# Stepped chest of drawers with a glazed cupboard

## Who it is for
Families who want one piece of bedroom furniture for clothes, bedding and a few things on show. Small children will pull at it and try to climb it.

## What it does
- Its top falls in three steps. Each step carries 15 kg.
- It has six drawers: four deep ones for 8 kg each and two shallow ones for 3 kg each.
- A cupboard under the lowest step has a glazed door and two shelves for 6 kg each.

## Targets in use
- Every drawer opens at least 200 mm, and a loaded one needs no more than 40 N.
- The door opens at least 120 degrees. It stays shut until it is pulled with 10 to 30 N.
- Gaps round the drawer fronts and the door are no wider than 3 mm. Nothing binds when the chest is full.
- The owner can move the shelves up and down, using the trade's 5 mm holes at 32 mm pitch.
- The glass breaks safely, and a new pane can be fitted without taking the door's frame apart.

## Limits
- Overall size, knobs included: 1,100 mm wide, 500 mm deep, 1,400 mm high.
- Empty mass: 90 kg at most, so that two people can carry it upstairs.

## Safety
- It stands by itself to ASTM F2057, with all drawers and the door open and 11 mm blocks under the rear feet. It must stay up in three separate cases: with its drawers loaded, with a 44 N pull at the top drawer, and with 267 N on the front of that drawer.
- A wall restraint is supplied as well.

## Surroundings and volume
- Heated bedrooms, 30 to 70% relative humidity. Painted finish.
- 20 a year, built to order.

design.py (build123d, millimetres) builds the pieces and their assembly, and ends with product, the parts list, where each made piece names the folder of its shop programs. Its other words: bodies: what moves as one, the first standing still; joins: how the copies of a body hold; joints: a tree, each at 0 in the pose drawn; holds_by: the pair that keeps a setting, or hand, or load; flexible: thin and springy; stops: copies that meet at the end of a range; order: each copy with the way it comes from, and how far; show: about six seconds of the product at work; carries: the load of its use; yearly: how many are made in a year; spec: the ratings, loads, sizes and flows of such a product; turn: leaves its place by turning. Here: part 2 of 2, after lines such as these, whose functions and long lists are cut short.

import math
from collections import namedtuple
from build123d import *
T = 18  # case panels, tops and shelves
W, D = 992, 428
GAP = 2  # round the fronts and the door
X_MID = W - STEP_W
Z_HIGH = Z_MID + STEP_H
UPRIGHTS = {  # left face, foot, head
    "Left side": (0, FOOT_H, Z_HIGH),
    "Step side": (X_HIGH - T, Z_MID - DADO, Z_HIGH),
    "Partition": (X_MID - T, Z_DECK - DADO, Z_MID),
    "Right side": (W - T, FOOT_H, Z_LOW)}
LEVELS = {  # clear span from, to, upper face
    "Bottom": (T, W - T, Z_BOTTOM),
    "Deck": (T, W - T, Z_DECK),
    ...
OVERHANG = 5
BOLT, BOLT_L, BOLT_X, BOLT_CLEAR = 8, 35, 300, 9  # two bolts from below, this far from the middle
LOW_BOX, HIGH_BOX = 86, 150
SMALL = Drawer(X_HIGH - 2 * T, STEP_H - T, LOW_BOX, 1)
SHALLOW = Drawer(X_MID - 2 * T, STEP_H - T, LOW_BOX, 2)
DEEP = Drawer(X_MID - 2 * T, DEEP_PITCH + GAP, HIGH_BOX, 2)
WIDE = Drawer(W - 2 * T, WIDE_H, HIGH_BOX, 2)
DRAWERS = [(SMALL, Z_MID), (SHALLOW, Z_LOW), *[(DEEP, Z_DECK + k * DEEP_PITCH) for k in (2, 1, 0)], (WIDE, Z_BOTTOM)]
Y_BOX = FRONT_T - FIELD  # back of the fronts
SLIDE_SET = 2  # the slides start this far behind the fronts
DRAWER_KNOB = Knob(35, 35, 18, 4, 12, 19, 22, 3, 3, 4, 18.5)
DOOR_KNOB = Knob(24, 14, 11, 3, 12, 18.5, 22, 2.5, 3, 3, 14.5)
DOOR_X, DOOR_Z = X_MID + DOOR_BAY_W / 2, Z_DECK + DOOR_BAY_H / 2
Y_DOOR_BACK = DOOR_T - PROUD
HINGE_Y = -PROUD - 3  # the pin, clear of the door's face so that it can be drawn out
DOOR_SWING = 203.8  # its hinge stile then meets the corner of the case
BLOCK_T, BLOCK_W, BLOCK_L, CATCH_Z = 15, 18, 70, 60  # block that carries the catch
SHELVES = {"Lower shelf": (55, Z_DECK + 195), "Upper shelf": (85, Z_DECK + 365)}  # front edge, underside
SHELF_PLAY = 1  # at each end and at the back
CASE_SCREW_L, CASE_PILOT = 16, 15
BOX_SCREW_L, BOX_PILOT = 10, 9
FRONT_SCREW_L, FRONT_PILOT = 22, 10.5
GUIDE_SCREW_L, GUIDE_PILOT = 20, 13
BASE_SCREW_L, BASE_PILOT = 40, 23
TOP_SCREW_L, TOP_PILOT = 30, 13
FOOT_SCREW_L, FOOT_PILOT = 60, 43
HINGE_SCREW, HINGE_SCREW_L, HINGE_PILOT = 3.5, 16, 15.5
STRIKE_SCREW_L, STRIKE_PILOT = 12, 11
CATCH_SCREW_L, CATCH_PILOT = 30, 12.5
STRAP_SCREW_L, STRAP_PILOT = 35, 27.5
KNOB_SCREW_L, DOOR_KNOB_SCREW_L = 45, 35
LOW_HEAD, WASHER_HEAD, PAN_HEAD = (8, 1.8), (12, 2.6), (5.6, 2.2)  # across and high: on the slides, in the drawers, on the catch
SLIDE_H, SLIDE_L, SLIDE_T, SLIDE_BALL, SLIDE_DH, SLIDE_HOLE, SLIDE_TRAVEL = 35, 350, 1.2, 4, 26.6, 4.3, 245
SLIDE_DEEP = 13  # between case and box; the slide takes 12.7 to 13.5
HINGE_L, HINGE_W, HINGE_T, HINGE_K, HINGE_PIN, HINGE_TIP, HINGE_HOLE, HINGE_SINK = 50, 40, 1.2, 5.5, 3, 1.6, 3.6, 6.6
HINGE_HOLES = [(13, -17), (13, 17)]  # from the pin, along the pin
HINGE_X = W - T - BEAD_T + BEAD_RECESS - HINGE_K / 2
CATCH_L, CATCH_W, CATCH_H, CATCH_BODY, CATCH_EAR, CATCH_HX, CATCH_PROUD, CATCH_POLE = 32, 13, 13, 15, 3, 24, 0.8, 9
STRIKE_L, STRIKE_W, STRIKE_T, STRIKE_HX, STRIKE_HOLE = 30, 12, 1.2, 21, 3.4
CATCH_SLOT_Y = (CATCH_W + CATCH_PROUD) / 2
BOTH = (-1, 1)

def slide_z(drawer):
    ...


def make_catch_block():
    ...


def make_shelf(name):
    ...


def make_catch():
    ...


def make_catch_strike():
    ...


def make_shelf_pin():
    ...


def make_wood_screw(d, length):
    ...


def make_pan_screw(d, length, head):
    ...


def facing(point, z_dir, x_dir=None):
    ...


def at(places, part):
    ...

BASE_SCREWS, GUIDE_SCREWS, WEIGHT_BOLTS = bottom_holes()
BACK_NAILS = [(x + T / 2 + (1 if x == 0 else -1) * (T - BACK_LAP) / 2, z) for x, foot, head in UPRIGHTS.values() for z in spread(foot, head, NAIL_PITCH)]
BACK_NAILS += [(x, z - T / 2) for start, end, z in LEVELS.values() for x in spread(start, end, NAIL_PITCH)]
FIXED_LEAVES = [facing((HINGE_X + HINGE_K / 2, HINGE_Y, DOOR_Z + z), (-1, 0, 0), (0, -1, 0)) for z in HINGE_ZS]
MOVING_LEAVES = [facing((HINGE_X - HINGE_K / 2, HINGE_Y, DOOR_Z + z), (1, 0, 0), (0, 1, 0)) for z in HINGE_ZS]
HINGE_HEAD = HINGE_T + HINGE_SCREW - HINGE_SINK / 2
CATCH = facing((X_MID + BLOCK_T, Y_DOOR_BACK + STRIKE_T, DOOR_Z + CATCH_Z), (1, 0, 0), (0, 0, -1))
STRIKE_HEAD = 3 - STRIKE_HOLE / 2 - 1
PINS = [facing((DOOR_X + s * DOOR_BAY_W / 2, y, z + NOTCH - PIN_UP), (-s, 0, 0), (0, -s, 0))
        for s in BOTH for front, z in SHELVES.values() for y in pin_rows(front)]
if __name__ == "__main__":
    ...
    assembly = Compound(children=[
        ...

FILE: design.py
        *at([place * Pos(s * x, y, HINGE_HEAD) for s, leaves in zip(BOTH, (FIXED_LEAVES, MOVING_LEAVES)) for place in leaves for x, y in HINGE_HOLES], make_wood_screw(HINGE_SCREW, HINGE_SCREW_L)),  # Hinge screw
        Pos(X_MID, Y_DOOR_BACK + STRIKE_T + CATCH_PROUD, DOOR_Z + CATCH_Z) * make_catch_block(),  # Catch block-1
        CATCH * make_catch(),  # Magnetic catch-1
        CATCH * make_catch_strike(),  # Catch strike-1

        *at([CATCH * Pos(s * CATCH_HX / 2, CATCH_SLOT_Y, CATCH_EAR) for s in BOTH], make_pan_screw(3, CATCH_SCREW_L, PAN_HEAD)),  # Catch screw
        *at([CATCH * facing((s * STRIKE_HX / 2, STRIKE_HEAD, CATCH_H / 2), (0, 1, 0)) for s in BOTH], make_wood_screw(3, STRIKE_SCREW_L)),  # Strike screw
        Pos(DOOR_X, *SHELVES["Lower shelf"]) * make_shelf("Lower shelf"),  # Lower shelf-1
        Pos(DOOR_X, *SHELVES["Upper shelf"]) * make_shelf("Upper shelf"),  # Upper shelf-1
        *at(PINS, make_shelf_pin()),  # Shelf pin
    ])



YELLOW, TAN, OCHRE, WHITE, PALE = "#c9a012 paint", "#a87538 paint", "#a06c1c paint", "#fbf8ee paint", "#f3e3c3 paint"
LEFT, RIGHT, FRONT, REAR, BELOW, ABOVE = [-1, 0, 0], [1, 0, 0], [0, -1, 0], [0, 1, 0], [0, 0, -1], [0, 0, 1]


def made(material, finish, *names):
    return {name: {"folder": name.lower().replace(" ", "_"), "material": material, "finish": finish} for name in names}


def bought(name, material, finish, grams):
    return {"bought": name, "material": material, "finish": finish, "grams": grams}


def pan_screw(kind, d, length, grams):
    return {**bought(f"{kind} wood screw {d} x {length}, cross recess", "zinc steel", "zinc steel", grams),
            "threads": [{"male": True, "d": d, "pitch": -0.45 * d, "from": [0, 0, 0], "to": [0, 0, -length]}]}


def copies(name, count, group=0):
    """The names of so many copies, counted in groups of that size."""
    return [f"{name}-{group * count + k + 1}" for k in range(count)]


def put(names, way, travel):
    return {"put": [names] if isinstance(names, str) else names, "from": way, "travel": travel}


def glued(piece, *others):
    return [[piece, other, "glue"] for other in others]


def drawer_parts(n):
    """Front, box front, left side, right side, back and bottom of a drawer, and its knobs' numbers."""
    above = [drawer for drawer, _ in DRAWERS[:n]]
    drawer = DRAWERS[n][0]
    kind = {SMALL: "Small", SHALLOW: "Shallow", DEEP: "Deep", WIDE: "Wide"}[drawer]
    box, floor = "Low" if drawer.side_h == LOW_BOX else "High", "Middle" if drawer.w == DEEP.w else kind
    same_kind, same_box, same_floor = [1 + sum(key(d) == key(drawer) for d in above) for key in (tuple, lambda d: d.side_h, lambda d: d.w)]
    return (f"{kind} drawer front-{same_kind}", f"{kind} box front-{same_kind}", f"{box} left drawer side-{same_box}",
            f"{box} right drawer side-{same_box}", f"{kind} drawer back-{same_kind}", f"{floor} drawer bottom-{same_floor}",
            [sum(d.knobs for d in above) + k + 1 for k in range(drawer.knobs)])


drawer_bodies, drawer_joins, drawer_joints, drawer_stops, drawer_loads, rail_steps, drawer_steps = {}, [], [], [], [], [], []
for n, (drawer, z) in enumerate(DRAWERS):
    front, box_front, left, right, back, floor, numbers = drawer_parts(n)
    name = f"drawer {n + 1}"
    front_screws = copies("Drawer front screw", 4, n)
    knobs, knob_screws = [[f"{piece}-{k}" for k in numbers] for piece in ("Drawer knob", "Drawer knob screw")]
    steps = [{"put": [left]}, put([box_front, back], RIGHT, 20), put(floor, RIGHT, drawer.w), put(right, RIGHT, 20)]
    drawer_joins += glued(box_front, left, right) + glued(back, left, right) + glued(floor, box_front, back, left, right)
    if drawer == WIDE:
        steps.append(put("Guide channel-1", BELOW, 20))
        drawer_joins += glued("Guide channel-1", floor)
    # The box is varnished here; the front and its knobs come painted
    steps += [put(front, FRONT, 20), put(front_screws[:2], REAR, 30), put(knobs, FRONT, 20), put(knob_screws, REAR, 50)]
    for k, (outside, inside) in enumerate(((LEFT, RIGHT), (RIGHT, LEFT)), 2 * n):
        steps += [put([f"Drawer rail-{k + 1}", f"Slide latch-{k + 1}"], outside, 20), put(copies("Drawer rail screw", 3, k), outside, 25)]
        rail_steps += [put(f"Cabinet rail-{k + 1}", inside, 20), put(copies("Cabinet rail screw", 3, k), inside, 25)]
    # The front is set with the drawer in the case; the drawer then comes out for the two screws that pin it, and goes back
    steps.append(put(front_screws[2:], REAR, 30))
    drawer_steps += [{"group": name, "steps": steps}, put("@" + name, FRONT, D + 20)]
    drawer_bodies[name] = [copy for step in steps for copy in step["put"]]
    drawer_joints.append({"name": name, "type": "slide", "on": "case", "moves": name, "at": [T + SLIDE_DEEP / 2, Y_BOX + SLIDE_SET, z + slide_z(drawer)],
                          "axis": FRONT, "range": [0, SLIDE_TRAVEL],
                          "holds_by": [f"Drawer rail-{2 * n + 1}", f"Cabinet rail-{2 * n + 1}"]})  # the slide's own detent, when shut
    drawer_stops += [{"joint": name, "at": end, "between": [f"{piece}-{2 * n + 1}", f"Cabinet rail-{2 * n + 1}"]}
                     for end, piece in ((0, "Drawer rail"), (SLIDE_TRAVEL, "Slide latch"))]
    drawer_loads.append({"on": [floor], "newtons": 100 if drawer.side_h == HIGH_BOX else 40})

door_steps = [
    {"put": ["Hinge stile-1"]}, put(copies("Door rail", 2), LEFT, 40), put("Knob stile-1", LEFT, 40), put("Pane-1", REAR, 25),
    put(copies("Long glazing bead", 2), REAR, 20), put(copies("Short glazing bead", 2), REAR, 20),
    put(copies("Glazing nail", 4), RIGHT, 25), put(copies("Glazing nail", 4, 1), LEFT, 25),
    put(copies("Glazing nail", 2, 4), BELOW, 25), put(copies("Glazing nail", 2, 5), ABOVE, 25),
    put("Door knob-1", FRONT, 20), put("Door knob screw-1", REAR, 40), put("Catch strike-1", REAR, 10), put(copies("Strike screw", 2), REAR, 20),
    put(copies("Moving leaf", 2), RIGHT, 10), put(copies("Hinge screw", 4, 1), RIGHT, 25)]

SLIDE = "two-rail ball slide 35 x 12.7 x 350 with hold-in detent and release latch, opens 245, 34 kg a pair"
HINGE = "loose-pin butt hinge 50 x 40 x 1.2, flat tips, steel, 7 kg a pair"
MAGNETIC_CATCH = "cupboard door magnet, 32 long, and its keeper plate, 2 kg"

product = {
    "name": "Stepped dresser with six drawers and a glazed cupboard",
    "yearly": 20,
    "pieces": {
        **made("plywood", YELLOW, *UPRIGHTS, *LEVELS, "Back"),
        **made("maple", YELLOW, "Left lipping", "Step lipping", "Partition lipping", "Right lipping", "Long lipping", "Middle lipping",
               "Low lipping", "High lipping", "Hinge bead", "Side bead", "Cross bead", "Catch block", "Base rail"),
        **made("MDF", TAN, "High top", "Step top", "Small drawer front", "Shallow drawer front", "Deep drawer front", "Wide drawer front"),
        **made("plywood", "maple", "Low left drawer side", "Low right drawer side", "High left drawer side", "High right drawer side",
               "Small box front", "Shallow box front", "Deep box front", "Wide box front",
               "Small drawer back", "Shallow drawer back", "Deep drawer back", "Wide drawer back",
               "Small drawer bottom", "Middle drawer bottom", "Wide drawer bottom"),
        **made("maple", TAN, "Hinge stile", "Knob stile", "Door rail", "Long glazing bead", "Short glazing bead"),
        **made("maple", OCHRE, "Foot"),
        **made("maple", WHITE, "Drawer knob", "Door knob"),
        **made("plywood", PALE, *SHELVES),
        **made("maple", "maple", "Centre guide", "Guide channel"),
        **made("mild steel S235", "black paint", "Counterweight"),
        "Pane": bought("rolled pattern glass, swirl, toughened, 4 mm, cut to 235 x 534", "glass", "clear", 1200),
        "Cabinet rail": bought(SLIDE, "zinc steel", "zinc steel", 175),
        "Drawer rail": bought(SLIDE, "zinc steel", "zinc steel", 113),
        "Slide latch": {**bought(SLIDE, "spring steel", "zinc steel", 6), "flexible": True},
        "Fixed leaf": bought(HINGE, "zinc steel", "zinc steel", 12.2),
        "Moving leaf": bought(HINGE, "zinc steel", "zinc steel", 10.2),
        "Hinge pin": bought(HINGE, "zinc steel", "zinc steel", 3.1),
        "Magnetic catch": bought(MAGNETIC_CATCH, "abs", "white plastic", 7.5),
        "Catch strike": bought(MAGNETIC_CATCH, "mild steel", "zinc steel", 3.2),
        "Shelf pin": bought("shelf support with plate, 5 mm pin, 10 x 12, 15 kg", "zamak", "nickel", 4.7),
        "Wall strap": bought("furniture anti-tip strap, nylon webbing 25 x 200 with steel ends, wall screw and plug, 450 N", "nylon", "black plastic", 30),
        "Back nail": bought("nail 1.4 x 25, flat head 3.2, steel", "mild steel wire", "bright steel", 0.3),

        "Glazing nail": bought("nail 1.2 x 20, lost head 1.8, steel", "mild steel wire", "bright steel", 0.2),
        "Top screw": {"bought": f"WOOD 4x{TOP_SCREW_L}"},
        "Strap screw": {"bought": f"WOOD 4x{STRAP_SCREW_L}"},
        "Foot screw": {"bought": f"WOOD 5x{FOOT_SCREW_L}"},
        "Base rail screw": {"bought": f"WOOD 4x{BASE_SCREW_L}"},
        "Guide screw": {"bought": f"WOOD 4x{GUIDE_SCREW_L}"},
        "Weight bolt": {"bought": f"ISO4017 M{BOLT}x{BOLT_L}"},
        "Weight washer": bought("large or penny washer ISO7093 M8, 24 x 2, zinc steel", "zinc steel", "zinc steel", 6.2),
        "Drawer front screw": pan_screw("washer-head", 4, FRONT_SCREW_L, 3.2),
        "Drawer knob screw": pan_screw("washer-head", DRAWER_KNOB.screw, KNOB_SCREW_L, 5),
        "Door knob screw": {"bought": f"WOOD {DOOR_KNOB.screw}x{DOOR_KNOB_SCREW_L}"},
        "Cabinet rail screw": pan_screw("low pan-head", 4, CASE_SCREW_L, 1.8),

        "Drawer rail screw": pan_screw("low pan-head", 4, BOX_SCREW_L, 1.3),
        "Hinge screw": {"bought": f"WOOD {HINGE_SCREW}x{HINGE_SCREW_L}"},
        "Strike screw": {"bought": f"WOOD 3x{STRIKE_SCREW_L}"},
        "Catch screw": pan_screw("pan-head", 3, CATCH_SCREW_L, 1.7)},
    "bodies": {
        "case": ["Left side-1"],
        **drawer_bodies,
        "door": [copy for step in door_steps for copy in step["put"]]},
    "joins": [
        *glued("Left side-1", "Bottom-1", "Deck-1", "Divider-1", "Middle subtop-1", "High subtop-1", "Left lipping-1"),
        *glued("Right side-1", "Bottom-1", "Deck-1", "Low subtop-1", "Right lipping-1"),
        *glued("Partition-1", "Deck-1", "Divider-1", "Middle subtop-1", "Low subtop-1", "Partition lipping-1", "Catch block-1"),
        *glued("Step side-1", "Middle subtop-1", "High subtop-1", "Step lipping-1"),
        *glued("Back-1", "Left side-1", "Right side-1", "Partition-1", "Step side-1", *[f"{name}-1" for name in LEVELS]),
        *glued("Bottom-1", "Long lipping-1", "Base rail-1"),
        *glued("Deck-1", "Long lipping-2"), *glued("Divider-1", "Middle lipping-1"), *glued("Middle subtop-1", "Middle lipping-2"),
        *glued("Low subtop-1", "Low lipping-1"), *glued("High subtop-1", "High lipping-1"),
        *glued("Hinge bead-1", "Right lipping-1"), *glued("Side bead-1", "Partition lipping-1"),
        *glued("Cross bead-1", "Low lipping-1"), *glued("Cross bead-2", "Long lipping-2"),
        *glued("Hinge stile-1", *copies("Door rail", 2)), *glued("Knob stile-1", *copies("Door rail", 2)),
        *glued("Pane-1", "Hinge stile-1", "Knob stile-1", *copies("Door rail", 2)),  # clear silicone fills the room round its edge
        *[[f"{shelf}-1", pin, "rests"] for k, shelf in enumerate(SHELVES) for pin in copies("Shelf pin", 2, k) + copies("Shelf pin", 2, k + 2)],
        *drawer_joins],
    "joints": [
        *drawer_joints,
        {"name": "door", "type": "hinge", "on": "case", "moves": "door", "at": [HINGE_X, HINGE_Y, DOOR_Z], "axis": ABOVE,
         "range": [0, DOOR_SWING], "holds_by": ["Magnetic catch-1", "Catch strike-1"]}],
    "stops": [
        *drawer_stops,
        {"joint": "door", "at": 0, "between": ["Catch strike-1", "Magnetic catch-1"]},
        {"joint": "door", "at": DOOR_SWING, "between": ["Hinge stile-1", "Right lipping-1"]}],
    "order": [
        {"put": ["Deck-1"]}, put("Partition-1", ABOVE, 20), put(["Divider-1", "Middle subtop-1"], LEFT, 20), put("Step side-1", ABOVE, 20),
        put("High subtop-1", LEFT, 20), put("Low subtop-1", RIGHT, 20), put("Left side-1", LEFT, 20), put("Bottom-1", RIGHT, 20),
        put("Right side-1", RIGHT, 20),
        put(["Left lipping-1", "Step lipping-1", "Partition lipping-1", "Right lipping-1"], FRONT, 30),
        put([*copies("Long lipping", 2), *copies("Middle lipping", 2), "Low lipping-1", "High lipping-1"], FRONT, 30),
        put(["Hinge bead-1", "Side bead-1"], FRONT, 30), put(copies("Cross bead", 2), FRONT, 30),
        put("Back-1", REAR, 20), put(copies("Back nail", len(BACK_NAILS)), REAR, 30), put("Catch block-1", RIGHT, 20),
        put("Base rail-1", BELOW, 20), put(copies("Base rail screw", len(BASE_SCREWS)), ABOVE, 50),
        # The glued case is sprayed here; all that follows comes finished and takes no glue
        put(copies("Foot", 4), BELOW, 20), put(copies("Foot screw", 8), ABOVE, 70),
        put(["High top-1", *copies("Step top", 2)], ABOVE, 20), put(copies("Top screw", 12), BELOW, 35),
        put("Counterweight-1", FRONT, D), put(copies("Weight washer", 2), BELOW, 10), put(copies("Weight bolt", 2), BELOW, 40),
        put("Centre guide-1", ABOVE, 20), put(copies("Guide screw", len(GUIDE_SCREWS)), ABOVE, 30),
        *rail_steps,
        *[{"put": copies("Shelf pin", 4, k), "path": [[-40 * s, 0, 0], [0, -D, 0]]} for k, s in enumerate(BOTH)],
        *[{"put": [f"{shelf}-1"], "turn": {"at": [W - T - SHELF_PLAY, front, z + T], "axis": REAR, "angle": 30},
           "path": [[-8, 0, 5], [0, -D, 0]]} for shelf, (front, z) in SHELVES.items()],  # tilted, to pass the bead
        put(copies("Wall strap", 2), REAR, 10), put(copies("Strap screw", 2), REAR, 40),
        put("Magnetic catch-1", RIGHT, 20), put(copies("Catch screw", 2), RIGHT, 45),
        put(copies("Fixed leaf", 2), LEFT, 10), put(copies("Hinge screw", 4), LEFT, 25),
        {"group": "door", "steps": door_steps},
        {"put": ["@door"], "path": [[0.3 - GAP, 0, 0], [0, -40, 0]]},  # it is held open while the knuckles are brought together
        put(copies("Hinge pin", 2), ABOVE, HINGE_L),
        *drawer_steps],
    "show": [
        {"move": {"door": 110}, "seconds": 1.2},
        {"move": {"drawer 1": 200, "drawer 6": SLIDE_TRAVEL}, "seconds": 1.2},
        {"move": {"door": 0, "drawer 1": 0, "drawer 6": 0}, "seconds": 1.2},
        {"move": {"drawer 2": 60, "drawer 3": 120, "drawer 4": 180, "drawer 5": SLIDE_TRAVEL}, "seconds": 1.4},
        {"move": {"drawer 2": 0, "drawer 3": 0, "drawer 4": 0, "drawer 5": 0}, "seconds": 1.2}],
    "carries": [
        *drawer_loads,
        *[{"on": [f"{shelf}-1"], "newtons": 80} for shelf in SHELVES],
        *[{"on": [board], "newtons": 200} for board in ("High top-1", *copies("Step top", 2))]],
    "spec": {"size": [W + 2 * OVERHANG, None, Z_HIGH + T]},
}
